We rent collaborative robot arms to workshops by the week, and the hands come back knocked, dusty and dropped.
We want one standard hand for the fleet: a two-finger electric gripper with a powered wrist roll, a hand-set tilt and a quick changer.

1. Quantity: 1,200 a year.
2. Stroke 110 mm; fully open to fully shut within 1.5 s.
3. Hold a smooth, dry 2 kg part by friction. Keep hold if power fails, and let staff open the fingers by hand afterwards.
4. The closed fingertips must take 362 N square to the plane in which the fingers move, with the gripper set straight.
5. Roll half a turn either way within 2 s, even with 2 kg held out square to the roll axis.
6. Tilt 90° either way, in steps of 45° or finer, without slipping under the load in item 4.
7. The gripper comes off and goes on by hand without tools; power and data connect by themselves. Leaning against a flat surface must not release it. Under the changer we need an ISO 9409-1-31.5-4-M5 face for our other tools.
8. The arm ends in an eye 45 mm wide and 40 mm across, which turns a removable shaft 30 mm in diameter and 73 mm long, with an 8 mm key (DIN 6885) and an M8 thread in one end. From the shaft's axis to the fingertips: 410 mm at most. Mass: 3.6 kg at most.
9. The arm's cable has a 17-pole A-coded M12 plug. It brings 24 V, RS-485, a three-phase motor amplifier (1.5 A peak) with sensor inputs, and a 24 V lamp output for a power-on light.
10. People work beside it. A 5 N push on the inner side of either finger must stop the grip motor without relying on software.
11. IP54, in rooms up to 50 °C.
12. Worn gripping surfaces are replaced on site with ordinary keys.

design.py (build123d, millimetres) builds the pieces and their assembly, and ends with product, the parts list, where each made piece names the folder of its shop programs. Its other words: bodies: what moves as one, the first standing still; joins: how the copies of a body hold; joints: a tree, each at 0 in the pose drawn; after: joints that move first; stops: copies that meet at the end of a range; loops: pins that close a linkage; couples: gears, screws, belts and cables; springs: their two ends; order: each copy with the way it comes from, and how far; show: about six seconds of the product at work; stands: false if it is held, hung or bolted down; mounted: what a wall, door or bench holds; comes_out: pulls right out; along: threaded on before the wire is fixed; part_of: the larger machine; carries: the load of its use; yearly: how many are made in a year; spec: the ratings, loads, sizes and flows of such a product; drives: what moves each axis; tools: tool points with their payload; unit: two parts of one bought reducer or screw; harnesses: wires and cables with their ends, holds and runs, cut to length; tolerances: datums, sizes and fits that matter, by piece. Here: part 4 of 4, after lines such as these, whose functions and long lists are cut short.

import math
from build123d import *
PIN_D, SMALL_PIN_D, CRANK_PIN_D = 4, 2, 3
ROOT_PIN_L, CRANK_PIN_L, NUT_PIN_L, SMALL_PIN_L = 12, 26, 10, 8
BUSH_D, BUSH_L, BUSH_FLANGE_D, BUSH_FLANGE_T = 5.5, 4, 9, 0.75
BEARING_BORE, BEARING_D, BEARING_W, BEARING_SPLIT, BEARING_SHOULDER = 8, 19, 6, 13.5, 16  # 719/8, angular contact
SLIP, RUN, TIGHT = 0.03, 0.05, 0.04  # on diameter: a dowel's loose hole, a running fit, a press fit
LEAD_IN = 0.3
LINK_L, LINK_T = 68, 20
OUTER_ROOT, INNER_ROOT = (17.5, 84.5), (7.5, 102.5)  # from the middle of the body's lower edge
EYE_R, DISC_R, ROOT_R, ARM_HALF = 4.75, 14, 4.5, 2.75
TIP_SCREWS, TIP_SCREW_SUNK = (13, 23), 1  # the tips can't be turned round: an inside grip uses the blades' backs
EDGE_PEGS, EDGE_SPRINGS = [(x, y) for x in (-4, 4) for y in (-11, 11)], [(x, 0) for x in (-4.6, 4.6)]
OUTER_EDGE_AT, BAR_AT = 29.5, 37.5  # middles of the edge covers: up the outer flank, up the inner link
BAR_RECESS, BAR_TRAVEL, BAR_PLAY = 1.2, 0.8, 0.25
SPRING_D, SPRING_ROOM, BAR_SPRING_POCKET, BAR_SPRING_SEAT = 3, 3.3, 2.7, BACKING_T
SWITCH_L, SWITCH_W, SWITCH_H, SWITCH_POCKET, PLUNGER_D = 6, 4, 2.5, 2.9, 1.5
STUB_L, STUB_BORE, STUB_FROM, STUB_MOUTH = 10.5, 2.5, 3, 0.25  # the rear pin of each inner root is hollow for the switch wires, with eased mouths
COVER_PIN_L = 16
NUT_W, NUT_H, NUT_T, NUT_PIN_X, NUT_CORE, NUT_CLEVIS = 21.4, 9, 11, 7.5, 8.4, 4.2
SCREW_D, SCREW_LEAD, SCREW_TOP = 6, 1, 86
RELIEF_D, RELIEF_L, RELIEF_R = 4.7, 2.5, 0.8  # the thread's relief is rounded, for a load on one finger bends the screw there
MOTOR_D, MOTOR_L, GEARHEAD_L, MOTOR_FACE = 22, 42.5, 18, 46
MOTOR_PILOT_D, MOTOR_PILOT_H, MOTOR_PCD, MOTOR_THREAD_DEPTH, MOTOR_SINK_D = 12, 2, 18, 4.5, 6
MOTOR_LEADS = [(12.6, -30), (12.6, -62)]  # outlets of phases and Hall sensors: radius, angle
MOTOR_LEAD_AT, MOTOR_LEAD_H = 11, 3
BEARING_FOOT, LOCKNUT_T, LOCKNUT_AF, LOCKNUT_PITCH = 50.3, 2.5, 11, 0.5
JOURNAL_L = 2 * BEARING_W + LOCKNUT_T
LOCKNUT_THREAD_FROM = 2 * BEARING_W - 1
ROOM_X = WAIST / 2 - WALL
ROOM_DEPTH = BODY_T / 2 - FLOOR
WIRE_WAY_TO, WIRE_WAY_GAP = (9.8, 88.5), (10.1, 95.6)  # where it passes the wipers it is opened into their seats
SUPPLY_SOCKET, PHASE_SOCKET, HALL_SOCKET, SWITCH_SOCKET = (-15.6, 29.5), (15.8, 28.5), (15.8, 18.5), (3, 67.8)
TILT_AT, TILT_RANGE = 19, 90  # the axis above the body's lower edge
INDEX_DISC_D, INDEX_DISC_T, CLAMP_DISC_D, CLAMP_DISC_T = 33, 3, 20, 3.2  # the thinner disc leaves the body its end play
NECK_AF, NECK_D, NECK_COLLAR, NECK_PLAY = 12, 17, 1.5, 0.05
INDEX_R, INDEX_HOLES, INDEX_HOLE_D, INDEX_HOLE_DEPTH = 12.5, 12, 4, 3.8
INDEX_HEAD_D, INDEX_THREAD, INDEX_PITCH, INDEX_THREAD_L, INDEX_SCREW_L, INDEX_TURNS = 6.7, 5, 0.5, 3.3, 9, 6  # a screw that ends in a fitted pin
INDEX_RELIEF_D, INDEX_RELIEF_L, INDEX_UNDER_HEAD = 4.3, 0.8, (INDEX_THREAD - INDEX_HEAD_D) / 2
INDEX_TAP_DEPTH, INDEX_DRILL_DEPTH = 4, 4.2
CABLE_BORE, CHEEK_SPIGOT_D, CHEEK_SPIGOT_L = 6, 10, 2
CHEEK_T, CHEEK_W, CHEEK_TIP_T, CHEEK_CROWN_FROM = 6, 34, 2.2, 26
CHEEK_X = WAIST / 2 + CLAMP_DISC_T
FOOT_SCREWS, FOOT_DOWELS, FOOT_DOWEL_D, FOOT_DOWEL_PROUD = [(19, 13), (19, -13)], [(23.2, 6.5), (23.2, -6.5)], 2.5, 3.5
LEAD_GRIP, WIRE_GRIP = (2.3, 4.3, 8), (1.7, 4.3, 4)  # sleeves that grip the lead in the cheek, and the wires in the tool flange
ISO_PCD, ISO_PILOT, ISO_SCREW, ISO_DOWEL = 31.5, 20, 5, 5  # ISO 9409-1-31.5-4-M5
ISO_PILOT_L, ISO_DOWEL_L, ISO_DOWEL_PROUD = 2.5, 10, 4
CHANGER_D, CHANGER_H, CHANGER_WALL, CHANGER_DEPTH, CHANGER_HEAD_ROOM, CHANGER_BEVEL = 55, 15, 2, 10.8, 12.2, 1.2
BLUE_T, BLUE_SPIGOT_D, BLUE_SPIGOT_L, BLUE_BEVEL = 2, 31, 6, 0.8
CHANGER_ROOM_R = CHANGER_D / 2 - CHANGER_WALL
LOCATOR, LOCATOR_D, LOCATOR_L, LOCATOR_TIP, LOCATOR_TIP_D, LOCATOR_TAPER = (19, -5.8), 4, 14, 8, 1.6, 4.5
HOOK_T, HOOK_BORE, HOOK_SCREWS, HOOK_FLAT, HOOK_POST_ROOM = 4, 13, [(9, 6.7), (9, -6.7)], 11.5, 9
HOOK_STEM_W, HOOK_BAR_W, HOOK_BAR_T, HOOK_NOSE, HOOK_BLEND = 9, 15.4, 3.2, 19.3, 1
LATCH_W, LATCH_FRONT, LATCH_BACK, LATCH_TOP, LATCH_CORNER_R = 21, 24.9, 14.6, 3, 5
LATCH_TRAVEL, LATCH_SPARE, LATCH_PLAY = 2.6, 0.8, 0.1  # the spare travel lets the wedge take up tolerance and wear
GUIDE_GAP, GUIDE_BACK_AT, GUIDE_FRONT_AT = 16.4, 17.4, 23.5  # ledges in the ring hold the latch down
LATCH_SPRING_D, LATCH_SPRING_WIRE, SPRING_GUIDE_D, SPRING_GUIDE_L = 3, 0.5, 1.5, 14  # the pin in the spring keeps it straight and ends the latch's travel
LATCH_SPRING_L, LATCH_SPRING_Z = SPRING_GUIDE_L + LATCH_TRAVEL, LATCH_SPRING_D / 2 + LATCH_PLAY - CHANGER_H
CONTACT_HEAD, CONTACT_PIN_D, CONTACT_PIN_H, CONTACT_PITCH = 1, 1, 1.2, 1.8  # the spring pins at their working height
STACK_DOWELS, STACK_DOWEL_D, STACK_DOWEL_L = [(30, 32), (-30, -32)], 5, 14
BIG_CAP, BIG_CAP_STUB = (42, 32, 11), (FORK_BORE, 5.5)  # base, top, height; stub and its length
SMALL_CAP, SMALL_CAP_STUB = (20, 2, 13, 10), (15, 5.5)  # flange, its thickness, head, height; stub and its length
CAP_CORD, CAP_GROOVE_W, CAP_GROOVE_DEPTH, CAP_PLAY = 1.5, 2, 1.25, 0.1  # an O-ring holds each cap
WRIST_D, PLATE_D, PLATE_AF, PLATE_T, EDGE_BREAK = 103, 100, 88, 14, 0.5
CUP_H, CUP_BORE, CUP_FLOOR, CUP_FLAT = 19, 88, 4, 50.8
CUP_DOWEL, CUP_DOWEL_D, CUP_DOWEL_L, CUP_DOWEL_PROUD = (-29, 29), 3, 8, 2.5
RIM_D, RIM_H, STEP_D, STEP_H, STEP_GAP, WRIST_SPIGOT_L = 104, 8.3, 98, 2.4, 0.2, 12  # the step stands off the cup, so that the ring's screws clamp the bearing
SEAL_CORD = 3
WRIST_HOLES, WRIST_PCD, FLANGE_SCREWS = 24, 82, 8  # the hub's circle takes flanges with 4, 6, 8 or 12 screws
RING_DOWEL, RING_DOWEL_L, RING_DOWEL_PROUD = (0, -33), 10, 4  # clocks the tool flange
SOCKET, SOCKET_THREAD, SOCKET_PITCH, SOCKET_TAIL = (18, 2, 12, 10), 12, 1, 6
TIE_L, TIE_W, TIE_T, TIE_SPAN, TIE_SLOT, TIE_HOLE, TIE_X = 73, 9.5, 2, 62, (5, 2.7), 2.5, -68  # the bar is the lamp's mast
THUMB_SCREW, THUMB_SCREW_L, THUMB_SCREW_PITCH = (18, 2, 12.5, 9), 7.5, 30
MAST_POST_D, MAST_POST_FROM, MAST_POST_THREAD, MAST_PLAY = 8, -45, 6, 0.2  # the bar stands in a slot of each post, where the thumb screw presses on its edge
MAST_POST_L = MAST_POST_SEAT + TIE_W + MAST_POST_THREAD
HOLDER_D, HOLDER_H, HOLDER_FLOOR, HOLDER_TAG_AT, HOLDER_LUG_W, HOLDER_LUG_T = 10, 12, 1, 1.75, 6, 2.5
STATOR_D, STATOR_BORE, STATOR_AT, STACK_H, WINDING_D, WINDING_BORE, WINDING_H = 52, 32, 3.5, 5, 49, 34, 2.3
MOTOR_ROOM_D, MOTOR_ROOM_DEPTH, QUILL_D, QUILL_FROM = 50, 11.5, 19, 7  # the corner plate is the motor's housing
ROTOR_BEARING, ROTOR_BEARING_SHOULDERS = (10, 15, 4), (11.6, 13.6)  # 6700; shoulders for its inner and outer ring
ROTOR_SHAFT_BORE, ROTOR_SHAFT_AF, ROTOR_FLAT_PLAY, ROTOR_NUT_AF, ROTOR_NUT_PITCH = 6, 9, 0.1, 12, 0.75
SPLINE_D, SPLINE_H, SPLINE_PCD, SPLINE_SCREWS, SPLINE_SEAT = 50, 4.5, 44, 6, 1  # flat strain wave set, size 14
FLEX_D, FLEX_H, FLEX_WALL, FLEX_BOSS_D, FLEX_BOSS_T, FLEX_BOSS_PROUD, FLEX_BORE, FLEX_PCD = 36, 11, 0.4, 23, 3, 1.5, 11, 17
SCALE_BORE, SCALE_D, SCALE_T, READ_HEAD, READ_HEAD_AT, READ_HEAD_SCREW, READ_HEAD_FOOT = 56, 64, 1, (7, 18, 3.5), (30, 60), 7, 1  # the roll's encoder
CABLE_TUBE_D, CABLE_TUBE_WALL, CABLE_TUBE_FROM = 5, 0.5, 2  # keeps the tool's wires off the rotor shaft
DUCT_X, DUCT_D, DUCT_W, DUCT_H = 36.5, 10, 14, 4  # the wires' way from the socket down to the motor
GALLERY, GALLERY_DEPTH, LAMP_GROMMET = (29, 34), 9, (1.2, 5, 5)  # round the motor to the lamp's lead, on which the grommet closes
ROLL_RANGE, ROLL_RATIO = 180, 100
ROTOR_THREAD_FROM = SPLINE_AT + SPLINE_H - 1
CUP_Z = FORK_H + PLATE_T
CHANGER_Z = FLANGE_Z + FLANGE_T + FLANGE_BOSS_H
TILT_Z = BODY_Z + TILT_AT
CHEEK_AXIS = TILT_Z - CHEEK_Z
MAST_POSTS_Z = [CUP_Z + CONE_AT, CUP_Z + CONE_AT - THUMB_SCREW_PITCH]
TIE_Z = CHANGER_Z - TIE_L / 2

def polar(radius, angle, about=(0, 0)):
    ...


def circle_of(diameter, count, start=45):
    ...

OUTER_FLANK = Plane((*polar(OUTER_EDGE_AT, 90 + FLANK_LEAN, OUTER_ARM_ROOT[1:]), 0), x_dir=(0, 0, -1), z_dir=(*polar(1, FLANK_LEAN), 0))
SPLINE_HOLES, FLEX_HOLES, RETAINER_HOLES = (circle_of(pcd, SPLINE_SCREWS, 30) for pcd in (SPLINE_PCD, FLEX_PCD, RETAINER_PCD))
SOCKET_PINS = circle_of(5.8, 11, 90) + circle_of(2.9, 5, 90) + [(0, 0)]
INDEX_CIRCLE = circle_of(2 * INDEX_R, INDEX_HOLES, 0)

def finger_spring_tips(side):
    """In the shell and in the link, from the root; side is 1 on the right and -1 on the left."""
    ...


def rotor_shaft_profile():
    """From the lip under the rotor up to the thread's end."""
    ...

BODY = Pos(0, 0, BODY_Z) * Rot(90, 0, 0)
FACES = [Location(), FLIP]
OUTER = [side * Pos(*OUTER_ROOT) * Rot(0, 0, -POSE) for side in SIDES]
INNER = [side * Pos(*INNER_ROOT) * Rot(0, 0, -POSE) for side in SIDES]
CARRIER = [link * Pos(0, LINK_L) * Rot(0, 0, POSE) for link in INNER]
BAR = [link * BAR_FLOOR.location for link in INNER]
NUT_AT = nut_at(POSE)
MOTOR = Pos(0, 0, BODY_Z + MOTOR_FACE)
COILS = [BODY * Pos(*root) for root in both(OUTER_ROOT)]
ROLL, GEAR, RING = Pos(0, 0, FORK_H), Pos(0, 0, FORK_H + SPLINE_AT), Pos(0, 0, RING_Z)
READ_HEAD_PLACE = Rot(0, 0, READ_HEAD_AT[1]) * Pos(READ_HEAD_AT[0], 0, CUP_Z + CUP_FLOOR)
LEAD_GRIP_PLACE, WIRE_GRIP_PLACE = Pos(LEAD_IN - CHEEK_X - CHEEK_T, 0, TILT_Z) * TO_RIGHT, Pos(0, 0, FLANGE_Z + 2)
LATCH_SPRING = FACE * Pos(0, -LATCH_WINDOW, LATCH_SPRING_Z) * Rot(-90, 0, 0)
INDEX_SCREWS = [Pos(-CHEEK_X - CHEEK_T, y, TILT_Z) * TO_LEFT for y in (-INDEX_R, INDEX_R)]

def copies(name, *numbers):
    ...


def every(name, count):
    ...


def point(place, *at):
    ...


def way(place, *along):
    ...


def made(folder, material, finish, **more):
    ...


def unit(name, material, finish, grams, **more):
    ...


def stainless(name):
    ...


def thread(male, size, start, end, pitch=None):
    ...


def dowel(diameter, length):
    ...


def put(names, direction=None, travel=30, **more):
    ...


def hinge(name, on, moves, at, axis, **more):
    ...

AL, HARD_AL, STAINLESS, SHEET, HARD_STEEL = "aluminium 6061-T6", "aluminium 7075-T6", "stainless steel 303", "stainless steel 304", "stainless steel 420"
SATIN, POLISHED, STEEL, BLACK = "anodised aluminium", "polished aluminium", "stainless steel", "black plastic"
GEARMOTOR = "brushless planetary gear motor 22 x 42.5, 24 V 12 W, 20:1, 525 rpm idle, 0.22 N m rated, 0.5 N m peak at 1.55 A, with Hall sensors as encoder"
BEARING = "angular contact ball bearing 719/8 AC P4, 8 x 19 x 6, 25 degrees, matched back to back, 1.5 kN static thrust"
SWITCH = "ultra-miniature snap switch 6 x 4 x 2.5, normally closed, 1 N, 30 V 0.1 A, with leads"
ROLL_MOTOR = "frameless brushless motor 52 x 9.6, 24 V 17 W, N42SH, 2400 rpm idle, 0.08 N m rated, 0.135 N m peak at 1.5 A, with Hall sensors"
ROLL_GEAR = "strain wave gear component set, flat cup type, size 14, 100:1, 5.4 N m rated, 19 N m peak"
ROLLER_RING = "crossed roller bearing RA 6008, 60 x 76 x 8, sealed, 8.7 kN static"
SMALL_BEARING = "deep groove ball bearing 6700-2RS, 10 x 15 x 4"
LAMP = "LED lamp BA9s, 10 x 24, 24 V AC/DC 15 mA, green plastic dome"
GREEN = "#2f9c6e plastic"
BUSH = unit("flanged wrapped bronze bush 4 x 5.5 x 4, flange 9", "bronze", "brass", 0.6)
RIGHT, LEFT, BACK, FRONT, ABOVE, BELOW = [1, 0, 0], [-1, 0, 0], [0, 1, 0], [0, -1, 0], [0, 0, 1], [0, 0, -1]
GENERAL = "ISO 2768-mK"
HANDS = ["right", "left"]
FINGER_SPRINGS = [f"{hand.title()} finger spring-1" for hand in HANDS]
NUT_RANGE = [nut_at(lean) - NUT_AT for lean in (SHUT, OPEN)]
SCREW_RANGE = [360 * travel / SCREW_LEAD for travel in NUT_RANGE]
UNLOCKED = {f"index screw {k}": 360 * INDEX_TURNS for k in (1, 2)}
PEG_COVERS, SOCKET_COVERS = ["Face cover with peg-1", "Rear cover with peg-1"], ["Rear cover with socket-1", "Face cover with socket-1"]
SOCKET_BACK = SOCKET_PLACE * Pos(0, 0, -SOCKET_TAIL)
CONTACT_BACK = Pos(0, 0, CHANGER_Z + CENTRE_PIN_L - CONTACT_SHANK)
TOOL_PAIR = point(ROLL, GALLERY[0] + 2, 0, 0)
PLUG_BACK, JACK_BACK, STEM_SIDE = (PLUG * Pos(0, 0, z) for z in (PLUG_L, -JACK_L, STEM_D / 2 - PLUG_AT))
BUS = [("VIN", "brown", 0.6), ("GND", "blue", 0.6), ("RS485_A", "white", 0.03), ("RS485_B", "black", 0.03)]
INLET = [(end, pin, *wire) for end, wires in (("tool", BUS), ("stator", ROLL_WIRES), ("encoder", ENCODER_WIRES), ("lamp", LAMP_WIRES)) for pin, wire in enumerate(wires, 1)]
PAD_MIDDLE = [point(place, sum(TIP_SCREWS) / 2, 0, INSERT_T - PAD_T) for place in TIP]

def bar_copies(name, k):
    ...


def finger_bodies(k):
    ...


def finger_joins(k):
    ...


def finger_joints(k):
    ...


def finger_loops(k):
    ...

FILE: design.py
def finger_order(k):
    hand, n, pair = HANDS[k], k + 1, (2 * k + 1, 2 * k + 2)
    far, inward, outward = (way(INNER[k], *along) for along in ((0, 0, -1), (-1, 0, 0), (1, 0, 0)))
    into_fork = lambda number, z: put(f"Eye bush-{number}", path=[way(INNER[k], 0, 0, z * (BUSH_L + 0.5)), way(INNER[k], 0, 15, 0)])
    return [
        *[{"group": f"edge cover {m}", "steps": [put(f"Edge backing-{m}"), put(f"Edge cover-{m}", side)]} for m, side in ((n, way(OUTER[k], *OUTER_FLANK.z_dir)), (n + 2, inward))],
        {"group": f"{hand} outer link", "steps": [
            put(f"Outer link-{n}"), into_fork(4 * k + 1, 1), into_fork(4 * k + 2, -1),
            *[put([f"Root pin-{m}", f"Guide pin-{m}"], way(OUTER[k] * face, 0, 0, 1)) for m, face in zip(pair, FACES)],
            *[put(name, far) for name in every("Encoder magnet", 1 - k)], put(f"@edge cover {n}", way(OUTER[k], *OUTER_FLANK.z_dir))]},
        {"group": f"{hand} inner link", "steps": [
            put(f"Inner link-{n}"), into_fork(4 * k + 3, 1), into_fork(4 * k + 4, -1), put(f"Root pin-{n + 4}", FRONT), put(f"Root stub-{n}", BACK),
            put([f"Safety switch-{n}", f"Safety switch plunger-{n}"], inward), put(copies("Cover spring", *pair), inward), put(f"@edge cover {n + 2}", inward),
            put(bar_copies("Cover washer", k), outward), put(bar_copies("Cover screw", k), outward), put(f"Root bush-{n + 2}", BACK)]},
        {"group": f"{hand} tip", "steps": [put(f"Tip insert-{n}"), put(f"Fingertip-{n}", (LEFT, RIGHT)[k])]},
        {"group": f"{hand} cover", "steps": [put(PEG_COVERS[k]), put(f"Cover pin-{n}", far)]},
    ]


def square_pins(place, pitch):
    return {str(k): point(place, *at) for k, at in enumerate(circle_of(pitch * math.sqrt(2), 4), 1)}


def bus_wires(start, end):
    return [[name, f"{start}.{k}", f"{end}.{k}", f"AWG28 PTFE {colour}", amps] for k, (name, colour, amps) in enumerate(BUS, 1)]


def motor_harness(name, k, reference, socket, wires):
    outlet = MOTOR * Rot(0, 0, MOTOR_LEADS[k][1]) * Pos(MOTOR_LEADS[k][0], 0, MOTOR_LEAD_AT - MOTOR_L)
    return {"name": name, "after": "@works",
            "ends": {"motor": {"on": "Gearmotor-1", "by": "lead", "at": point(outlet), "out": ABOVE, "row": way(outlet, 0, 1, 0), "pitch": 0.9},
                     "board": {"board": "Control board-1", "ref": reference}},
            "runs": [["motor", 28, point(BODY, socket[0] - 1, socket[1], 3), "board"]],
            "wires": [[net, f"motor.{n}", f"board.{n}", size, amps] for n, (net, size, amps) in enumerate(wires, 1)]}


def switch_harness(k):
    """Along the inner link, loose through the rear root stub, where it twists, and down the shell's floor."""
    side, depth = (1, -1)[k], BAR_RECESS - ARM_HALF + SWITCH_POCKET - SWITCH_H / 2
    floor = lambda share: point(BODY, side * (INNER_ROOT[0] + share * (WIRE_WAY_TO[0] - INNER_ROOT[0])), INNER_ROOT[1] + share * (WIRE_WAY_TO[1] - INNER_ROOT[1]), 0.7 - ROOM_DEPTH)
    return {"name": f"Safety switch {HANDS[k]}", "after": f"@{HANDS[k]} inner link",
            "ends": {"switch": {"on": f"Safety switch-{k + 1}", "by": "lead", "at": point(INNER[k], depth, BAR_AT - SWITCH_L / 2), "out": way(INNER[k], 0, -1, 0), "row": BACK, "pitch": 0.7},
                     "board": {"board": "Control board-1", "ref": f"J{4 + k}", "fitted_in_place": True, "keyed": "each reaches only its own side"}},
            "holds": {"link": {"by": "glue", "on": f"Inner link-{k + 1}", "at": point(INNER[k], depth, 14), "along": way(INNER[k], 0, -1, 0)},
                      "shell": {"by": "glue", "on": "Rear shell-1", "at": floor(0.95), "along": [round(b - a, 4) for a, b in zip(floor(0), floor(1))]}},
            "runs": [["switch", 20.6, "link"],
                     ["link", 42.5, point(INNER[k], 0, 4, side * 0.3), point(INNER[k], 0, 0, -side * (STUB_FROM + 1)), point(INNER[k], 0, 0, -side * (STUB_FROM + STUB_L - 1)), "shell"],
                     ["shell", 21, "board"]],
            "wires": [["+3V3", "switch.1", "board.1", "AWG32 flex red", 0.002], [f"SAFE_{k + 1}", "switch.2", "board.2", "AWG32 flex white", 0.002]]}


product = {
    "name": "Two-finger electric gripper, 110 mm stroke, with tilting bracket, quick changer and driven wrist roll",
    "yearly": 1200,
    "pieces": {
        "Wrist fork": made("wrist_fork", "aluminium A356", POLISHED),
        "Key sleeve": made("key_sleeve", "alloy steel 42CrMo4", "blackened steel"),
        "Big pivot cap": made("big_pivot_cap", AL, POLISHED),
        "Small pivot cap": made("small_pivot_cap", AL, POLISHED),
        "Corner plate": made("corner_plate", AL, POLISHED),
        "Spacer cup": made("spacer_cup", AL, POLISHED),
        "Socket cone": made("socket_cone", AL, POLISHED),
        "Wrist ring": made("wrist_ring", AL, POLISHED),
        "Wrist hub": made("wrist_hub", HARD_AL, SATIN),
        "Bearing retainer": made("bearing_retainer", SHEET, STEEL),
        "Bearing spacer": made("bearing_spacer", AL, "aluminium"),
        "Rotor shaft": made("rotor_shaft", STAINLESS, STEEL, threads=[thread(True, ROTOR_BEARING[0], (0, 0, ROTOR_THREAD_FROM), (0, 0, rotor_shaft_profile()[-1][1]), ROTOR_NUT_PITCH)]),
        "Cable tube": made("cable_tube", SHEET, STEEL),
        "Tool flange": made("tool_flange", AL, POLISHED),
        "Centre pin": made("centre_pin", STAINLESS, STEEL),
        "Tie bar": made("tie_bar", SHEET, "brushed stainless steel"),
        "Mast post": made("mast_post", AL, POLISHED, threads=[thread(False, 4, (0, 0, MAST_POST_L), (0, 0, MAST_POST_L - MAST_POST_THREAD))]),
        "Thumb screw": made("thumb_screw", STAINLESS, STEEL, threads=[thread(True, 4, (0, 0, 0), (0, 0, -THUMB_SCREW_L))]),
        "Cross rod": made("cross_rod", HARD_STEEL, STEEL),
        "Cable block": made("cable_block", AL, POLISHED),
        "Changer ring": made("changer_ring", HARD_AL, "grey anodised aluminium"),
        "Latch button": made("latch_button", HARD_STEEL, STEEL),
        "Latch spring": made("latch_spring", SHEET, STEEL),
        "Hook plate": made("hook_plate", HARD_STEEL, STEEL),
        "Blue disc": made("blue_disc", AL, "#3c8cc8 anodised aluminium"),
        "Bracket base": made("bracket_base", AL, SATIN),
        "Clamp cheek": made("clamp_cheek", HARD_AL, SATIN),
        "Index cheek": made("index_cheek", HARD_AL, SATIN, threads=[
            thread(False, INDEX_THREAD, (CHEEK_X + CHEEK_T, y, CHEEK_AXIS), (CHEEK_X + CHEEK_T - INDEX_TAP_DEPTH, y, CHEEK_AXIS), INDEX_PITCH) for y in (INDEX_R, -INDEX_R)]),
        "Clamp disc": made("clamp_disc", STAINLESS, STEEL),
        "Index disc": made("index_disc", HARD_STEEL, STEEL),
        "Index screw": made("index_screw", HARD_STEEL, STEEL, threads=[thread(True, INDEX_THREAD, (0, 0, LEAD_IN - INDEX_THREAD_L), (0, 0, INDEX_UNDER_HEAD - INDEX_RELIEF_L), INDEX_PITCH)]),
        "Rear shell": made("rear_shell", AL, SATIN),
        "Front shell": made("front_shell", AL, SATIN),
        "Palm": made("palm", AL, SATIN),
        "Control board": made("control_board", "FR4", "green"),
        "Drive mount": made("drive_mount", AL, "aluminium"),
        "Motor flange": made("motor_flange", HARD_AL, "aluminium"),
        "Lead screw": made("lead_screw", HARD_STEEL, STEEL, threads=[
            thread(True, SCREW_D, (0, 0, JOURNAL_L + RELIEF_L), (0, 0, SCREW_TOP - BEARING_FOOT)),
            thread(True, BEARING_BORE, (0, 0, LOCKNUT_THREAD_FROM), (0, 0, JOURNAL_L), LOCKNUT_PITCH)]),
        "Drive nut": made("drive_nut", "phosphor bronze", "bronze", threads=[thread(False, SCREW_D, (0, -NUT_H / 2, 0), (0, NUT_H / 2, 0))]),
        "Rod": made("rod", "alloy steel 42CrMo4", "blackened steel"),
        "Outer link": made("outer_link", HARD_AL, SATIN),
        "Inner link": made("inner_link", HARD_AL, SATIN),
        "Root stub": made("root_stub", HARD_STEEL, STEEL),
        "Right finger spring": made("right_finger_spring", "spring steel", "steel"),
        "Left finger spring": made("left_finger_spring", "spring steel", "steel"),
        "Finger carrier": made("finger_carrier", HARD_AL, SATIN),
        "Fingertip": made("fingertip", "rubber NBR", "black rubber"),
        "Tip insert": made("tip_insert", SHEET, STEEL),
        "Edge cover": made("edge_cover", "PC-ABS", BLACK),
        "Edge backing": made("edge_backing", "PC-ABS", BLACK),
        "Cover spring": made("cover_spring", SHEET, STEEL),
        "Face cover with peg": made("face_cover_with_peg", "PC-ABS", BLACK),
        "Face cover with socket": made("face_cover_with_socket", "PC-ABS", BLACK),
        "Rear cover with peg": made("rear_cover_with_peg", "PC-ABS", BLACK),
        "Rear cover with socket": made("rear_cover_with_socket", "PC-ABS", BLACK),
        "Roll stator": unit(ROLL_MOTOR, "electrical steel M270-35A", "copper", 62),
        "Roll rotor": unit(ROLL_MOTOR, "steel", "steel", 8.5),
        "Circular spline": unit(ROLL_GEAR, "steel", "steel", 31, threads=[thread(False, 3, (x, y, 0), (x, y, SPLINE_H)) for x, y in SPLINE_HOLES]),
        "Flexspline": unit(ROLL_GEAR, "steel", "steel", 11, threads=[thread(False, 3, (x, y, FLEX_H), (x, y, FLEX_H - FLEX_BOSS_T)) for x, y in FLEX_HOLES]),
        "Wave generator": unit(ROLL_GEAR, "steel", "steel", 20),
        "Roll bearing outer ring": unit(ROLLER_RING, "bearing steel 100Cr6", "steel", 48),
        "Roll bearing inner ring": unit(ROLLER_RING, "bearing steel 100Cr6", "steel", 42),
        "Rotor bearing outer ring": unit(SMALL_BEARING, "bearing steel 100Cr6", "steel", 1.1),
        "Rotor bearing inner ring": unit(SMALL_BEARING, "bearing steel 100Cr6", "steel", 0.8),
        "Rotor nut": unit("thin hexagon nut M10 x 0.75, 12 across flats, 2.5 thick, steel", "steel", "steel", 0.9, threads=[thread(False, ROTOR_BEARING[0], (0, 0, 0), (0, 0, LOCKNUT_T), ROTOR_NUT_PITCH)]),
        "Roll encoder": unit("absolute magnetic encoder read head, 5 V 0.15 A, 16 bits as pulse width, solder pads", "FR4", BLACK, 0.8),
        "Encoder ring": unit("magnetic code ring 56 x 64 x 1 for the absolute encoder, rubber on steel", "stainless steel 430", "dark grey steel", 4),
        "Lip seal": unit("thin rotary shaft lip seal 91 x 95 x 3, NBR", "rubber NBR", "black rubber", 2.5),
        "Seal ring": {"bought": f"ORING {STEP_D}x{SEAL_CORD}", "finish": "light grey rubber"},
        "Signal lamp": unit(LAMP, "PC-ABS", GREEN, 2),
        "Lamp holder": unit("lamp holder BA9s, with solder tags and tapped lug", "brass, nickel plated", "nickel", 3, threads=[
            thread(False, 2.5, (0, TIE_T / 2, (TIE_SPAN - TIE_L) / 2), (0, TIE_T / 2 + HOLDER_LUG_T, (TIE_SPAN - TIE_L) / 2))]),
        "Lamp grommet": unit("cable grommet sleeve 1.2 x 5.3 x 5, silicone", "silicone", "black rubber", 0.1),
        **{f"{name} grommet": unit("cable grommet sleeve {} x {} x {}, silicone".format(*grip), "silicone", "black rubber", 0.06) for name, grip in (("Flange", WIRE_GRIP), ("Cheek", LEAD_GRIP))},
        "Gearmotor": unit(GEARMOTOR, "steel", "steel", 85, threads=[thread(False, 2, (x, y, 0), (x, y, -MOTOR_THREAD_DEPTH)) for x, y in circle_of(MOTOR_PCD, 4)]),
        "Gearmotor shaft": unit(GEARMOTOR, "steel", "steel", 1.2),
        "Bearing outer ring": unit(BEARING, "bearing steel 100Cr6", "steel", 4.6),
        "Bearing inner ring": unit(BEARING, "bearing steel 100Cr6", "steel", 2.6),
        "Locknut": unit("thin hexagon nut M8 x 0.5, 11 across flats, 2.5 thick, steel", "steel", "steel", 1, threads=[thread(False, BEARING_BORE, (0, 0, 0), (0, 0, LOCKNUT_T), LOCKNUT_PITCH)]),
        "Root bush": BUSH,
        "Eye bush": BUSH,
        "Encoder magnet": unit("ring magnet 15 x 7 x 3, magnetised across, north pole marked, neodymium N42SH", "neodymium", "nickel", 3.1),
        "Safety switch": unit(SWITCH, "PA66", BLACK, 0.2),
        "Safety switch plunger": unit(SWITCH, "PA66", "red plastic", 0.01),
        "Tool plug": unit("moulded plug, 4 pins, polarised, 30 V 3 A, with strain relief and lead", "PA66", GREEN, 1.5),
        "Tool socket": unit("socket insert, 4 ways, polarised, 30 V 3 A, solder cups", "PA66", BLACK, 0.6),
        "Contact stem": unit("moulded target connector for spring contacts, 4 gold lands, 30 V 3 A, with leads", "PA66", GREEN, 1),
        "Contact block": unit("keyed spring contact connector, 4 pins, 30 V 3 A, with leads", "PA66", "gold", 0.6),
        "Contact seal": unit("self-adhesive washer 4.6 x 7 x 1.7, closed-cell silicone foam", "foam", "black rubber", 0.02),
        "Supply socket": unit("flanged panel inlet M12 A, male, 17 pins, 30 V, 1.5 A, IP67, with leads", "brass, nickel plated", "nickel", 13, threads=[
            thread(True, SOCKET_THREAD, (0, 0, 0), (0, 0, -SOCKET_TAIL), SOCKET_PITCH)]),
        "Dust cap": unit("push-in dust plug for male M12 connectors", "LDPE", "light grey plastic", 0.4),

        **{f"{size} cap O-ring": {"bought": f"ORING {stub[0] - 2 * CAP_GROOVE_DEPTH:g}x{CAP_CORD}"} for size, stub in (("Big", BIG_CAP_STUB), ("Small", SMALL_CAP_STUB))},
        "Lower seal cord": unit("round sealing cord 1 mm, NBR 70, 56 long", "rubber NBR", "black rubber", 0.05),
        "Side seal cord": unit("round sealing cord 1 mm, NBR 70, 39 long", "rubber NBR", "black rubber", 0.04),
        "Wiper": unit("greased felt sealing cord 2 mm, 20.5 long", "felt", "dark grey felt", 0.03),
        "Root wiper": unit("greased felt sealing cord 2.5 mm, 24.5 long", "felt", "dark grey felt", 0.06),
        "Face wiper": unit("greased felt sealing cord 2.5 mm, 39 long", "felt", "dark grey felt", 0.1),
        "Grommet": unit("cable grommet sleeve 3 x 6.3 x 5, silicone", "silicone", "black rubber", 0.15),
        "Wrist dowel": dowel(STACK_DOWEL_D, STACK_DOWEL_L),
        "Cup dowel": dowel(CUP_DOWEL_D, CUP_DOWEL_L),
        "Ring dowel": dowel(PIN_D, RING_DOWEL_L),
        "Flange dowel": dowel(ISO_DOWEL, ISO_DOWEL_L),
        "Locating pin": unit(f"bullet-nosed locating pin {LOCATOR_D} m6 x {LOCATOR_L}, hardened steel", "hardened steel, 60 HRC", "ground steel", 1.2),
        "Latch guide pin": dowel(SPRING_GUIDE_D, SPRING_GUIDE_L),
        "Cheek dowel": dowel(FOOT_DOWEL_D, SMALL_PIN_L),
        "Shell dowel": dowel(SMALL_PIN_D, SMALL_PIN_L),
        "Nut pin": dowel(CRANK_PIN_D, NUT_PIN_L),
        "Crank pin": dowel(CRANK_PIN_D, CRANK_PIN_L),
        "Root pin": dowel(PIN_D, ROOT_PIN_L),
        "Carrier pin": dowel(PIN_D, LINK_T),
        "Cover pin": dowel(SMALL_PIN_D, COVER_PIN_L),
        "Guide pin": unit(f"coiled spring pin {SMALL_PIN_D} x {SMALL_PIN_L}, ISO 8750", "spring steel", "steel", 0.13),
        "Wrist bolt": stainless("ISO4762 M5x20"),
        "Ring screw": stainless("ISO4762 M3x20"),
        "Spline screw": {"bought": "ISO10642 M3x8"},
        "Flexspline screw": {"bought": "ISO4762 M3x8"},
        "Retainer screw": {"bought": "ISO10642 M2.5x6"},
        "Encoder screw": stainless("ISO4762 M2x4"),
        "Holder screw": stainless("ISO4762 M2.5x5"),
        "Flange screw": stainless("ISO4762 M4x14"),
        "Flange washer": stainless("ISO7089 M4"),
        "Changer screw": stainless("ISO10642 M5x12"),
        "Cross rod screw": stainless("ISO10642 M2x6"),
        "Hook screw": {"bought": "ISO10642 M3x18", "finish": "zinc flake steel"},  # class 10.9, tightened to 0.8 N m
        "Cheek screw": stainless("ISO4762 M4x8"),
        "Block screw": stainless("ISO10642 M2x16"),
        "Tilt screw": stainless("ISO4762 M5x12"),
        "Tilt washer": stainless("ISO7089 M5"),
        "Shell screw": stainless("ISO4762 M2.5x20"),
        "Palm screw": stainless("ISO4762 M3x30"),
        "Palm cap screw": stainless("ISO4762 M4x6"),
        "Palm washer": stainless("ISO7089 M4"),
        "Board screw": stainless("ISO4762 M2x4"),
        "Mount screw": stainless("ISO4762 M3x16"),
        "Motor screw": stainless("ISO10642 M2x6"),
        "Motor flange screw": stainless("ISO4762 M2.5x8"),
        "Tip screw": stainless("ISO10642 M2.5x8"),
        "Cover screw": {"bought": "TAPPING 2.2x5"},
        "Cover washer": stainless("ISO7089 M2.5"),
    },
    "bodies": {
        "wrist": ["Wrist fork-1"],
        "roll rotor": ["Rotor shaft-1", "Roll rotor-1", *every("Rotor bearing inner ring", 2), "Wave generator-1", "Rotor nut-1"],
        "flange and bracket": [
            "Wrist hub-1", "Flexspline-1", *every("Flexspline screw", SPLINE_SCREWS), "Roll bearing inner ring-1", "Bearing retainer-1", *every("Retainer screw", SPLINE_SCREWS), "Encoder ring-1",
            "Cable tube-1", "Ring dowel-1", "Tool flange-1", *every("Flange washer", FLANGE_SCREWS), *every("Flange screw", FLANGE_SCREWS), "Centre pin-1", "Contact block-1", "Contact seal-1", "Flange grommet-1",
            "Flange dowel-1", "Changer ring-1", *every("Changer screw", 4), "Cross rod-1", *every("Cross rod screw", 2), "Latch spring-1", "Latch guide pin-1",
            "Hook plate-1", *every("Hook screw", 4), "Blue disc-1", *every("Locating pin", 2), "Bracket base-1", "Contact stem-1", "Tool socket-1", "Tool plug-1",
            "Clamp cheek-1", "Index cheek-1", "Cheek grommet-1", *every("Cheek dowel", 4), *every("Cheek screw", 4), "Cable block-1", *every("Block screw", 2)],
        "latch": ["Latch button-1"],
        "index screw 1": ["Index screw-1"],
        "index screw 2": ["Index screw-2"],
        "body": ["Rear shell-1", "Front shell-1", "Clamp disc-1", "Index disc-1", "Grommet-1", "Tilt washer-1", "Tilt screw-1", *every("Root bush", 8), *every("Shell dowel", 4), *every("Shell screw", 4),
                 *every("Palm screw", 2), "Palm-1", "Palm washer-1", "Palm cap screw-1", "Lower seal cord-1", *every("Side seal cord", 2), *every("Wiper", 2), *every("Root wiper", 2), *every("Face wiper", 4),
                 "Control board-1", *every("Board screw", 3), "Drive mount-1", *every("Mount screw", 2), *every("Bearing outer ring", 2), *FINGER_SPRINGS,
                 "Gearmotor-1", "Motor flange-1", *every("Motor screw", 4), *every("Motor flange screw", 2)],
        "spindle": ["Lead screw-1", *every("Bearing inner ring", 2), "Locknut-1", "Gearmotor shaft-1"],
        "nut": ["Drive nut-1", *every("Nut pin", 2)],
        **finger_bodies(0), **finger_bodies(1),
    },
    # Medium thread lock holds both locknuts and the motor, motor flange, mount, hook, cheek, cross rod, spline, flexspline, retainer and encoder screws
    # Retaining compound bonds the roll motor's stator and rotor, the cable tube and the key sleeve, which is then bored with the fork
    # The strain wave gear is greased for life
    # The encoder magnet is bonded with its north mark toward the link's eye, within 5 degrees, so that a pole faces the angle sensor all through the stroke
    # Non-setting sealant beds the tilt discs' necks and the shell screws' heads, and fills the shell's two wire ways where the wires are glued
    # It also lies between fork, corner plate and cup, and fills the base's slot behind the tool socket
    # The shell and flange dowels are m6 in H7, a tap fit: the piece on top keeps them in
    "joins": [
        *[[name, "Wrist fork-1", "press"] for name in ("Small cap O-ring-1", "Mast post-2", *every("Wrist dowel", 2))],
        ["Key sleeve-1", "Wrist fork-1", "glue"], ["Big cap O-ring-1", "Key sleeve-1", "press"],
        *[[name, "Corner plate-1", "press"] for name in ("Cup dowel-1", "Lamp grommet-1", *every("Rotor bearing outer ring", 2))],
        ["Roll stator-1", "Corner plate-1", "glue"], ["Roll rotor-1", "Rotor shaft-1", "glue"], ["Socket cone-1", "Spacer cup-1", "press"], ["Mast post-1", "Spacer cup-1", "press"],
        ["Dust cap-1", "Supply socket-1", "press"], ["Signal lamp-1", "Lamp holder-1", "press"], ["Lip seal-1", "Wrist ring-1", "press"],
        ["Encoder ring-1", "Bearing retainer-1", "glue"], ["Cable tube-1", "Wrist hub-1", "glue"], ["Ring dowel-1", "Wrist hub-1", "press"],
        ["Centre pin-1", "Tool flange-1", "press"], ["Contact block-1", "Centre pin-1", "press"], ["Contact seal-1", "Contact block-1", "glue"], ["Flange dowel-1", "Tool flange-1", "press"],
        *[[name, "Bracket base-1", "press"] for name in every("Locating pin", 2) + every("Cheek dowel", 4)],
        ["Contact stem-1", "Bracket base-1", "glue"], ["Tool socket-1", "Bracket base-1", "glue"], ["Tool plug-1", "Tool socket-1", "press"],
        ["Flange grommet-1", "Tool flange-1", "press"], ["Cheek grommet-1", "Index cheek-1", "press"],
        *[[name, "Rear shell-1", "press"] for name in every("Root bush", 4) + every("Shell dowel", 4)],
        *[[name, "Front shell-1", "press"] for name in copies("Root bush", 5, 6, 7, 8)],
        ["Grommet-1", "Index disc-1", "press"], ["Encoder magnet-1", "Outer link-1", "glue"], *finger_joins(0), *finger_joins(1),
    ],
    "joints": [
        hinge("roll", "wrist", "flange and bracket", point(RING), ABOVE, range=[-ROLL_RANGE, ROLL_RANGE]),
        hinge("roll rotor", "wrist", "roll rotor", point(GEAR), ABOVE),
        {"name": "latch", "type": "slide", "on": "flange and bracket", "moves": "latch", "at": point(LATCH_SPRING), "axis": BACK, "range": [0, LATCH_TRAVEL]},
        *[{"name": name, "type": "screw", "on": "flange and bracket", "moves": name, "at": point(place), "axis": LEFT, "pitch": INDEX_PITCH, "range": [0, 360 * (INDEX_SCREW_L + 1) / INDEX_PITCH], "comes_out": True}
          for name, place in zip(UNLOCKED, INDEX_SCREWS)],
        # The tilt screw clamps any angle under a light load; the full load needs the two index screws, at every 30 degrees.
        hinge("tilt", "flange and bracket", "body", [0, 0, TILT_Z], RIGHT, range=[-TILT_RANGE, TILT_RANGE], after=UNLOCKED, holds_by=["Clamp disc-1", "Clamp cheek-1"]),
        hinge("grip", "body", "spindle", point(MOTOR), BELOW, range=SCREW_RANGE),  # without the tips it shuts 0.6 turns further
        {"name": "nut", "type": "slide", "on": "body", "moves": "nut", "at": point(BODY, 0, NUT_AT), "axis": ABOVE},
        *finger_joints(0), *finger_joints(1),
    ],
    "couples": [{"follows": "nut", "drive": "grip", "ratio": SCREW_LEAD / 360, "between": ["Drive nut-1", "Lead screw-1"]},
                {"follows": "roll rotor", "drive": "roll", "ratio": -ROLL_RATIO, "between": ["Wave generator-1", "Flexspline-1"], "unit": True}],
    "loops": finger_loops(0) + finger_loops(1),
    "stops": [
        {"joint": "grip", "at": SCREW_RANGE[0], "between": every("Fingertip", 2)},
        {"joint": "nut", "at": NUT_RANGE[1], "between": ["Drive nut-1", "Front shell-1"]},
        {"joint": "latch", "at": 0, "between": ["Latch button-1", "Hook plate-1"]},  # without a tool it goes 0.8 further, to the ring
        {"joint": "latch", "at": LATCH_TRAVEL, "between": ["Latch button-1", "Latch guide pin-1"]},
        *[{"joint": f"{hand} safety bar", "at": at, "between": [name, f"Inner link-{k + 1}"]}
          for k, hand in enumerate(HANDS) for at, name in ((0, bar_copies("Cover washer", k)[0]), (BAR_TRAVEL, f"Edge cover-{k + 3}"))],
    ],
    "springs": [
        # The latch spring holds the wedge in with 8 N; the noses let go at 11 N.
        {"copy": "Latch spring-1", "from": ["latch", point(LATCH_SPRING)], "to": ["flange and bracket", point(LATCH_SPRING, 0, 0, LATCH_SPRING_L)]},
        # The finger springs give 3.4 to 3.8 N at each pad, so thread and pins always bear on the side that grips, however they wear.
        *[{"copy": FINGER_SPRINGS[k], "from": ["body", point(COILS[k], *finger_spring_tips(side)[0])], "to": [f"{HANDS[k]} outer link", point(COILS[k], *finger_spring_tips(side)[1])]}
          for k, side in enumerate((1, -1))],
        *[{"copy": f"Cover spring-{2 * k + n + 1}", "from": [f"{hand} inner link", point(BAR[k], *at, -BAR_SPRING_POCKET)], "to": [f"{hand} safety bar", point(BAR[k], *at, BAR_TRAVEL + BAR_SPRING_SEAT)]}
          for k, hand in enumerate(HANDS) for n, at in enumerate(EDGE_SPRINGS)],
    ],
    # 40 N at the pads when nearly shut, and the finger springs, ask 700 N of the nut: 0.45 N m at 25% efficiency. The peak gives 780 N.
    # The pads run at 139 mm/s when nearly shut; they have more force and less speed as they open.
    # The screw locks itself (3.4 degrees of lead against 5 to 10 of friction), so the peak lasts a moment and the grip holds without power.
    # The roll has the motor's 0.08 and 0.135 N m, times 100, at 65% efficiency, and 2000 rpm. It has no brake: at a stop the arm shorts the phases.
    "drives": [{"joint": "grip", "by": ["Gearmotor-1", "Gearmotor shaft-1"], "rated": 0.22, "peak": 0.5, "speed": 3150},
               {"joint": "roll", "by": ["Roll stator-1", "Roll rotor-1"], "rated": 5.2, "peak": 8.7, "speed": 120}],
    "tools": [{"on": "Fingertip-1", "at": PAD_MIDDLE[0], "payload_kg": 2}],
    "carries": [{"on": every("Finger carrier", 2), "newtons": 50}],
    # 24 V, 0.6 A (3 A for 6 ms) and RS-485: from the arm to the supply socket, through the changer's contacts, to J1.
    # 3.3 V, 0.1 A: from the board's converter, for controller, transceiver, angle sensor, Hall sensors and switches.
    # Motor: the board's bridge (2.5 A peak) through J2; its Hall sensors J3. The angle sensor is on the board, beside the encoder magnet.
    # Safety switches: J4 and J5; either one, opened, shuts the bridge off, whichever way the motor runs.
    # Each is glued in to open at a quarter of its bar's travel; a press on the bar's end or edge moves it by over a third.
    # The fuse is on the board; the wires before it rely on the arm's current limit.
    # Roll: the amplifier in the arm's cabinet (24 V, 1.5 A peak; cut by the arm's stop circuit) feeds the phases through inlet pins 5 to 7.
    # Its 5 V, 0.2 A and inputs serve the Hall sensors (pins 8 to 12) and the roll encoder (13 to 15).
    # The signal lamp runs straight off the arm's 24 V lamp output (pins 16 and 17).
    "harnesses": [
        {"name": "Wrist", "after": "Supply socket-1",
         "ends": {"socket": {"on": "Supply socket-1", "by": "lead", "at": point(SOCKET_BACK), "out": LEFT, "pins": {str(pin): point(SOCKET_BACK, *at) for pin, at in enumerate(SOCKET_PINS, 1)}},
                  "tool": {"by": "PicoBlade 4", "at": TOOL_PAIR, "out": RIGHT, "row": BACK, "mates": "Flange.wrist", "fitted_in_place": True},
                  "stator": {"on": "Roll stator-1", "by": "solder", "at": point(ROLL, STATOR_D / 2, 0, STATOR_AT + STACK_H / 2), "out": RIGHT, "row": BACK, "pitch": 1},
                  "encoder": {"on": "Roll encoder-1", "by": "solder", "at": point(READ_HEAD_PLACE, 0, -READ_HEAD[1] / 2, READ_HEAD_FOOT), "out": way(READ_HEAD_PLACE, 0, -1, 0),
                              "row": way(READ_HEAD_PLACE, 1, 0, 0), "pitch": 1},
                  "lamp": {"on": "Lamp holder-1", "by": "solder", "at": [TIE_X, HOLDER_D / 2, CHANGER_Z + HOLDER_TAG_AT], "out": BACK, "row": RIGHT, "pitch": 1.5}},
         "holds": {"bay": {"at": point(ROLL, DUCT_X, 0, MOTOR_ROOM_DEPTH), "along": BELOW},
                   "gallery": {"by": "glue", "on": "Corner plate-1", "at": point(ROLL, 0, sum(GALLERY) / 2, GALLERY_DEPTH - 1.2), "along": LEFT},
                   "outlet": {"by": "Lamp grommet-1", "at": point(ROLL, (LAMP_GROMMET[2] - PLATE_AF) / 2, 0, GALLERY_DEPTH / 2), "along": LEFT},
                   "mast": {"tie": "Tie bar-1", "at": [TIE_X, TIE_T / 2 + 1.2, TIE_Z + TIE_SPAN / 3], "along": ABOVE, "after": "Tie bar-1"}},
         "runs": [["socket", 28, "bay"], ["bay", 12, "stator"], ["bay", 31, [*polar(READ_HEAD_AT[0], 20), CUP_Z + CUP_FLOOR + 1.5], "encoder"],
                  ["bay", 15, "tool"],
                  ["bay", 55, point(ROLL, *polar(sum(GALLERY) / 2, 45), GALLERY_DEPTH / 2), "gallery"],
                  ["gallery", 56, point(ROLL, *polar(sum(GALLERY) / 2, 150), GALLERY_DEPTH / 2), "outlet", 59, [TIE_X + TIE_W / 2, MAST_POST_D, MAST_POSTS_Z[0]], "mast"],
                  ["mast", 22, "lamp"]],
         "wires": [[name, f"socket.{k}", f"{end}.{pin}", f"AWG{26 if amps > 0.6 else 28 if end == 'tool' else 30} PTFE {colour}", amps] for k, (end, pin, name, colour, amps) in enumerate(INLET, 1)]},
        {"name": "Flange", "after": "@tool flange",
         "ends": {"contacts": {"on": "Contact block-1", "by": "lead", "at": point(CONTACT_BACK), "out": BELOW, "pins": square_pins(CONTACT_BACK, CONTACT_PITCH)},
                  "wrist": {"by": "PicoBlade 4", "at": TOOL_PAIR, "out": LEFT, "row": BACK, "mates": "Wrist.tool", "fitted_in_place": True}},
         "holds": {"flange": {"by": "Flange grommet-1", "at": point(WIRE_GRIP_PLACE, 0, 0, WIRE_GRIP[2] / 2), "along": BELOW},
                   "winding": {"by": "glue", "on": "Roll stator-1", "at": point(ROLL, (WINDING_D + WINDING_BORE) / 4 - 2, 0, 0), "along": RIGHT}},
         "runs": [["contacts", 12, "flange", 78, point(RING), point(ROLL, 0, 0, CABLE_TUBE_FROM), point(ROLL, 6, 0, -5), "winding", 10, "wrist"]],
         "wires": bus_wires("wrist", "contacts")},
        {"name": "Bracket", "after": "Tool socket-1",
         "ends": {"stem": {"on": "Contact stem-1", "by": "lead", "at": point(STEM_SIDE), "out": LEFT, "pins": square_pins(STEM_SIDE, 1.2)},
                  "socket": {"on": "Tool socket-1", "by": "solder", "at": point(JACK_BACK), "out": RIGHT, "pins": square_pins(JACK_BACK, 1.2)}},
         "runs": [["stem", 7, "socket"]],
         "wires": bus_wires("stem", "socket")},
        {"name": "Tool lead", "after": "Tool plug-1",
         "ends": {"plug": {"on": "Tool plug-1", "by": "lead", "at": point(PLUG_BACK), "out": LEFT, "pins": square_pins(PLUG_BACK, 0.8)},
                  "board": {"board": "Control board-1", "ref": "J1", "fitted_in_place": True}},
         "holds": {"cheek": {"by": "Cheek grommet-1", "at": point(LEAD_GRIP_PLACE, 0, 0, LEAD_GRIP[2] / 2), "along": RIGHT}},
         "runs": [{"via": ["plug", 57, point(PLUG_BACK, -4, 9, 5), point(PLUG_BACK, -3, 25, -5), "cheek"], "cover": "sleeve"},
                  ["cheek", 28, [-ROOM_X + NECK_COLLAR, 0, TILT_Z], [SUPPLY_SOCKET[0], -3, TILT_Z + 5], "board"]],
         "wires": bus_wires("plug", "board")},
        motor_harness("Motor phases", 0, "J2", PHASE_SOCKET, [("PHASE_W", "AWG26 PTFE yellow", 0.7), ("PHASE_V", "AWG26 PTFE orange", 0.7), ("PHASE_U", "AWG26 PTFE brown", 0.7)]),
        motor_harness("Hall sensors", 1, "J3", HALL_SOCKET, [(name, f"AWG30 PTFE {colour}", 0.015) for name, colour in (("+3V3", "red"), ("GND", "black"), ("HALL_1", "green"), ("HALL_2", "blue"), ("HALL_3", "grey"))]),
        switch_harness(0), switch_harness(1),
    ],
    "order": [
        {"group": "rotor", "steps": [put("Rotor shaft-1"), put("Roll rotor-1", ABOVE)]},
        {"group": "cup", "steps": [
            put("Spacer cup-1"), put("Socket cone-1", RIGHT), put("Mast post-1", LEFT), put(["Circular spline-1", "Roll encoder-1"], ABOVE),
            put(every("Spline screw", SPLINE_SCREWS), BELOW), put(every("Encoder screw", 2), ABOVE)]},
        {"group": "wrist ring", "steps": [
            put("Wrist ring-1"), put(["Roll bearing outer ring-1", "Roll bearing inner ring-1"], BELOW), put("Lip seal-1", ABOVE), put("Wrist hub-1", ABOVE),
            put("Bearing retainer-1", BELOW), put(every("Retainer screw", SPLINE_SCREWS), BELOW), put(["Encoder ring-1", "Flexspline-1", "Seal ring-1"], BELOW),
            put(every("Flexspline screw", SPLINE_SCREWS), ABOVE), put("Cable tube-1", ABOVE, 50)]},
        {"group": "tool flange", "steps": [
            put("Tool flange-1"), put("Flange grommet-1", BELOW), put(["Centre pin-1", "Flange dowel-1"], ABOVE), put("Contact block-1", ABOVE), put("Contact seal-1", ABOVE)]},
        {"group": "roll joint", "steps": [
            put("Corner plate-1"), put("Cup dowel-1", ABOVE), *[put([f"Rotor bearing outer ring-{k}", f"Rotor bearing inner ring-{k}"], ABOVE) for k in (1, 2)],
            put("Roll stator-1", BELOW), put("@rotor", BELOW), put("Lamp grommet-1", LEFT), put("@cup", ABOVE), put("Wave generator-1", ABOVE), put("Rotor nut-1", ABOVE),
            put("Supply socket-1", RIGHT), put("Bearing spacer-1", ABOVE), put("@wrist ring", ABOVE, 50), put(every("Ring screw", FLANGE_SCREWS), BELOW),
            put("Ring dowel-1", ABOVE), put("@tool flange", ABOVE), put(every("Flange washer", FLANGE_SCREWS), ABOVE), put(every("Flange screw", FLANGE_SCREWS), ABOVE)]},
        put("Wrist fork-1"), put("Key sleeve-1", RIGHT), put(every("Wrist dowel", 2), ABOVE), put("Mast post-2", LEFT), put("@roll joint", ABOVE), put(every("Wrist bolt", 4), BELOW, 40), put("Dust cap-1", RIGHT),
        put("Tie bar-1", ABOVE, 80), put(every("Thumb screw", 2), LEFT), put("Lamp holder-1", ABOVE), put("Holder screw-1", FRONT, 60),
        {"group": "latch spring", "steps": [put("Latch spring-1"), put("Latch guide pin-1", BACK)]},
        {"group": "changer", "steps": [put("Changer ring-1"), put("Latch button-1", path=[[0, LATCH_FRONT - GUIDE_BACK_AT + 0.5, 0], [0, 0, 30]]), put("@latch spring", BELOW)]},
        put("@changer", ABOVE), put(every("Changer screw", 4), ABOVE, aside={"Latch button-1": [0, -LATCH_SPARE, 0]}),
        *finger_order(0), *finger_order(1),
        {"group": "spindle", "steps": [
            put("Lead screw-1"), *[put([f"Bearing outer ring-{k}", f"Bearing inner ring-{k}"], ABOVE, 40) for k in (1, 2)], put("Locknut-1", ABOVE)]},
        {"group": "motor", "steps": [put(["Gearmotor-1", "Gearmotor shaft-1"]), put("Motor flange-1", ABOVE), put(every("Motor screw", 4), ABOVE)]},
        {"group": "nut", "steps": [put("Drive nut-1"), put(every("Rod", 2), ABOVE), put(every("Nut pin", 2), FRONT)]},
        {"group": "works", "steps": [
            put("Drive mount-1"), put("@spindle", BELOW, 40), put("@motor", BELOW), put(every("Motor flange screw", 2), BELOW, 60),
            put("@nut", ABOVE), put("@right outer link", RIGHT, 50), put("@left outer link", LEFT, 50), put(every("Crank pin", 2), FRONT)]},
        {"group": "rear shell", "steps": [
            put("Rear shell-1"), put(every("Root bush", 2) + every("Shell dowel", 4) + copies("Face wiper", 2, 3), FRONT), put("Control board-1", FRONT), put(every("Board screw", 3), FRONT),
            # Each inner link brings its rear bush and its lead, which is laid and plugged while the shell is empty.
            put("@right inner link", FRONT), put("@left inner link", FRONT)]},
        {"group": "front shell", "steps": [put("Front shell-1"), put(copies("Root bush", 5, 6, 7, 8) + copies("Face wiper", 1, 4), BACK)]},
        {"group": "index disc", "steps": [put("Index disc-1"), put("Grommet-1", RIGHT)]},
        {"group": "gripper", "steps": [
            put("Bracket base-1"), put(["Contact stem-1", "Tool socket-1", *every("Cheek dowel", 4)], ABOVE), put(["Clamp cheek-1", "Index cheek-1"], ABOVE),
            put(every("Cheek screw", 4) + every("Locating pin", 2), BELOW), put("Blue disc-1", BELOW), put("Hook plate-1", BELOW), put(every("Hook screw", 4), BELOW),
            put("Cable block-1", RIGHT), put(every("Block screw", 2), RIGHT), put("Cheek grommet-1", LEFT),
            put("Clamp disc-1", path=[[-10, 0, 0], [0, 0, 50]]), put("@index disc", path=[[10, 0, 0], [0, 0, 50]]),
            put("@rear shell", BACK, 60), put("@works", FRONT, 60), put(every("Mount screw", 2), FRONT), put("Tool plug-1", LEFT), put("Palm-1", FRONT),
            put(["Lower seal cord-1", *every("Side seal cord", 2), *every("Wiper", 2), *every("Root wiper", 2)], FRONT),
            # With the fingers wide open, each spring's free leg rests behind its crank pin, in line with its slot in the front shell.
            put(FINGER_SPRINGS, FRONT), put("@front shell", FRONT, 60),
            put(every("Shell screw", 4) + every("Palm screw", 2), BACK, 40), put("Palm washer-1", ABOVE, 100), put("Palm cap screw-1", ABOVE, 100),
            put(every("Index screw", 2), LEFT), put("Tilt washer-1", RIGHT), put("Tilt screw-1", RIGHT),
            put(every("Finger carrier", 2), ABOVE, 40), put(every("Carrier pin", 4), FRONT),
            put("@right cover", FRONT), put(SOCKET_COVERS[0], BACK), put("@left cover", BACK), put(SOCKET_COVERS[1], FRONT),
            put("@right tip", ABOVE, 40), put("@left tip", ABOVE, 40), put(copies("Tip screw", 1, 2), RIGHT), put(copies("Tip screw", 3, 4), LEFT)]},
        put("@gripper", ABOVE, 40, aside={"Latch button-1": [0, LATCH_TRAVEL, 0]}), put("Cross rod-1", LEFT, 60), put("Cross rod screw-1", LEFT), put("Cross rod screw-2", RIGHT),
        put("Signal lamp-1", ABOVE),
        # The caps go on last, once the fork is on the arm's shaft.
        *[{"group": f"{size} cap", "steps": [put(f"{size} pivot cap-1"), put(f"{size} cap O-ring-1", side)]} for size, side in (("Big", LEFT), ("Small", RIGHT))],
        put("@Big cap", RIGHT), put("@Small cap", LEFT),
    ],
    "show": [
        {"move": {"grip": SCREW_RANGE[1]}, "seconds": 0.8}, {"move": {"grip": SCREW_RANGE[0]}, "seconds": 1.1}, {"move": {"roll": ROLL_RANGE}, "seconds": 1.5},
        {"move": UNLOCKED, "seconds": 0.3}, {"move": {"tilt": 60}, "seconds": 0.7}, {"move": dict.fromkeys(UNLOCKED, 0), "seconds": 0.3},
        {"move": {"roll": 0, "grip": SCREW_RANGE[1]}, "seconds": 1.5}, {"move": {"grip": 0}, "seconds": 0.8},
    ],
    # The wedge's spare travel takes up 0.08 of height, so the faces that set it are held close; so are the holes that both index pins enter.
    "tolerances": {
        "Blue disc": {"general": GENERAL, "datums": [[0, CHANGER_ROOM_R, 0]], "features": [{"at": [0, HOOK_FLAT, -BLUE_SPIGOT_L], "place": 0.02}]},
        "Changer ring": {"general": GENERAL, "datums": [[CHANGER_ROOM_R + CHANGER_WALL / 2, 0, 0]], "features": [{"at": [(GUIDE_GAP + LATCH_W) / 4, -HOOK_NOSE, -LATCH_TOP], "place": 0.02}]},
        "Index disc": {"general": GENERAL, "datums": [[0, CHEEK_SPIGOT_D - 2, INDEX_DISC_T], [0, CHEEK_SPIGOT_D / 2, INDEX_DISC_T - 1]],
                       "features": [{"at": [*at, INDEX_DISC_T - 1], "size": "H7", "position": 0.03} for at in INDEX_CIRCLE]},
        "Index cheek": {"general": GENERAL, "datums": [[CHEEK_X, 0, CHEEK_AXIS + INDEX_R], [CHEEK_X - 1, 0, CHEEK_AXIS + (CHEEK_SPIGOT_D - RUN) / 2]],
                        "features": [{"at": [CHEEK_X + 1, y, CHEEK_AXIS], "size": "H7", "position": 0.03} for y in (INDEX_R, -INDEX_R)]},
    },
    # The keyed shaft in the fork and its draw screw belong to the arm, and its cable takes the place of the dust cap
    "stands": False, "mounted": ["Wrist fork-1"], "part_of": "collaborative robot arm",
    "spec": {"grams": 790 + 2530, "volts": 24, "watts": 14.4 + 22, "ip": 54, "ambient": 50, "celsius": [0, 60],
             "work": [{"drive": "grip", "by": "motor", "out": "nut", "travel": round(NUT_RANGE[1] - NUT_RANGE[0], 1), "newtons": 700, "rated": 500}],
             "loads": [{"on": f"Finger carrier-{k + 1}", "newtons": 362 / 2, "way": BACK, "at": point(CARRIER[k], 0, sum(TIP_SCREWS) / 2)} for k in (0, 1)]},
}
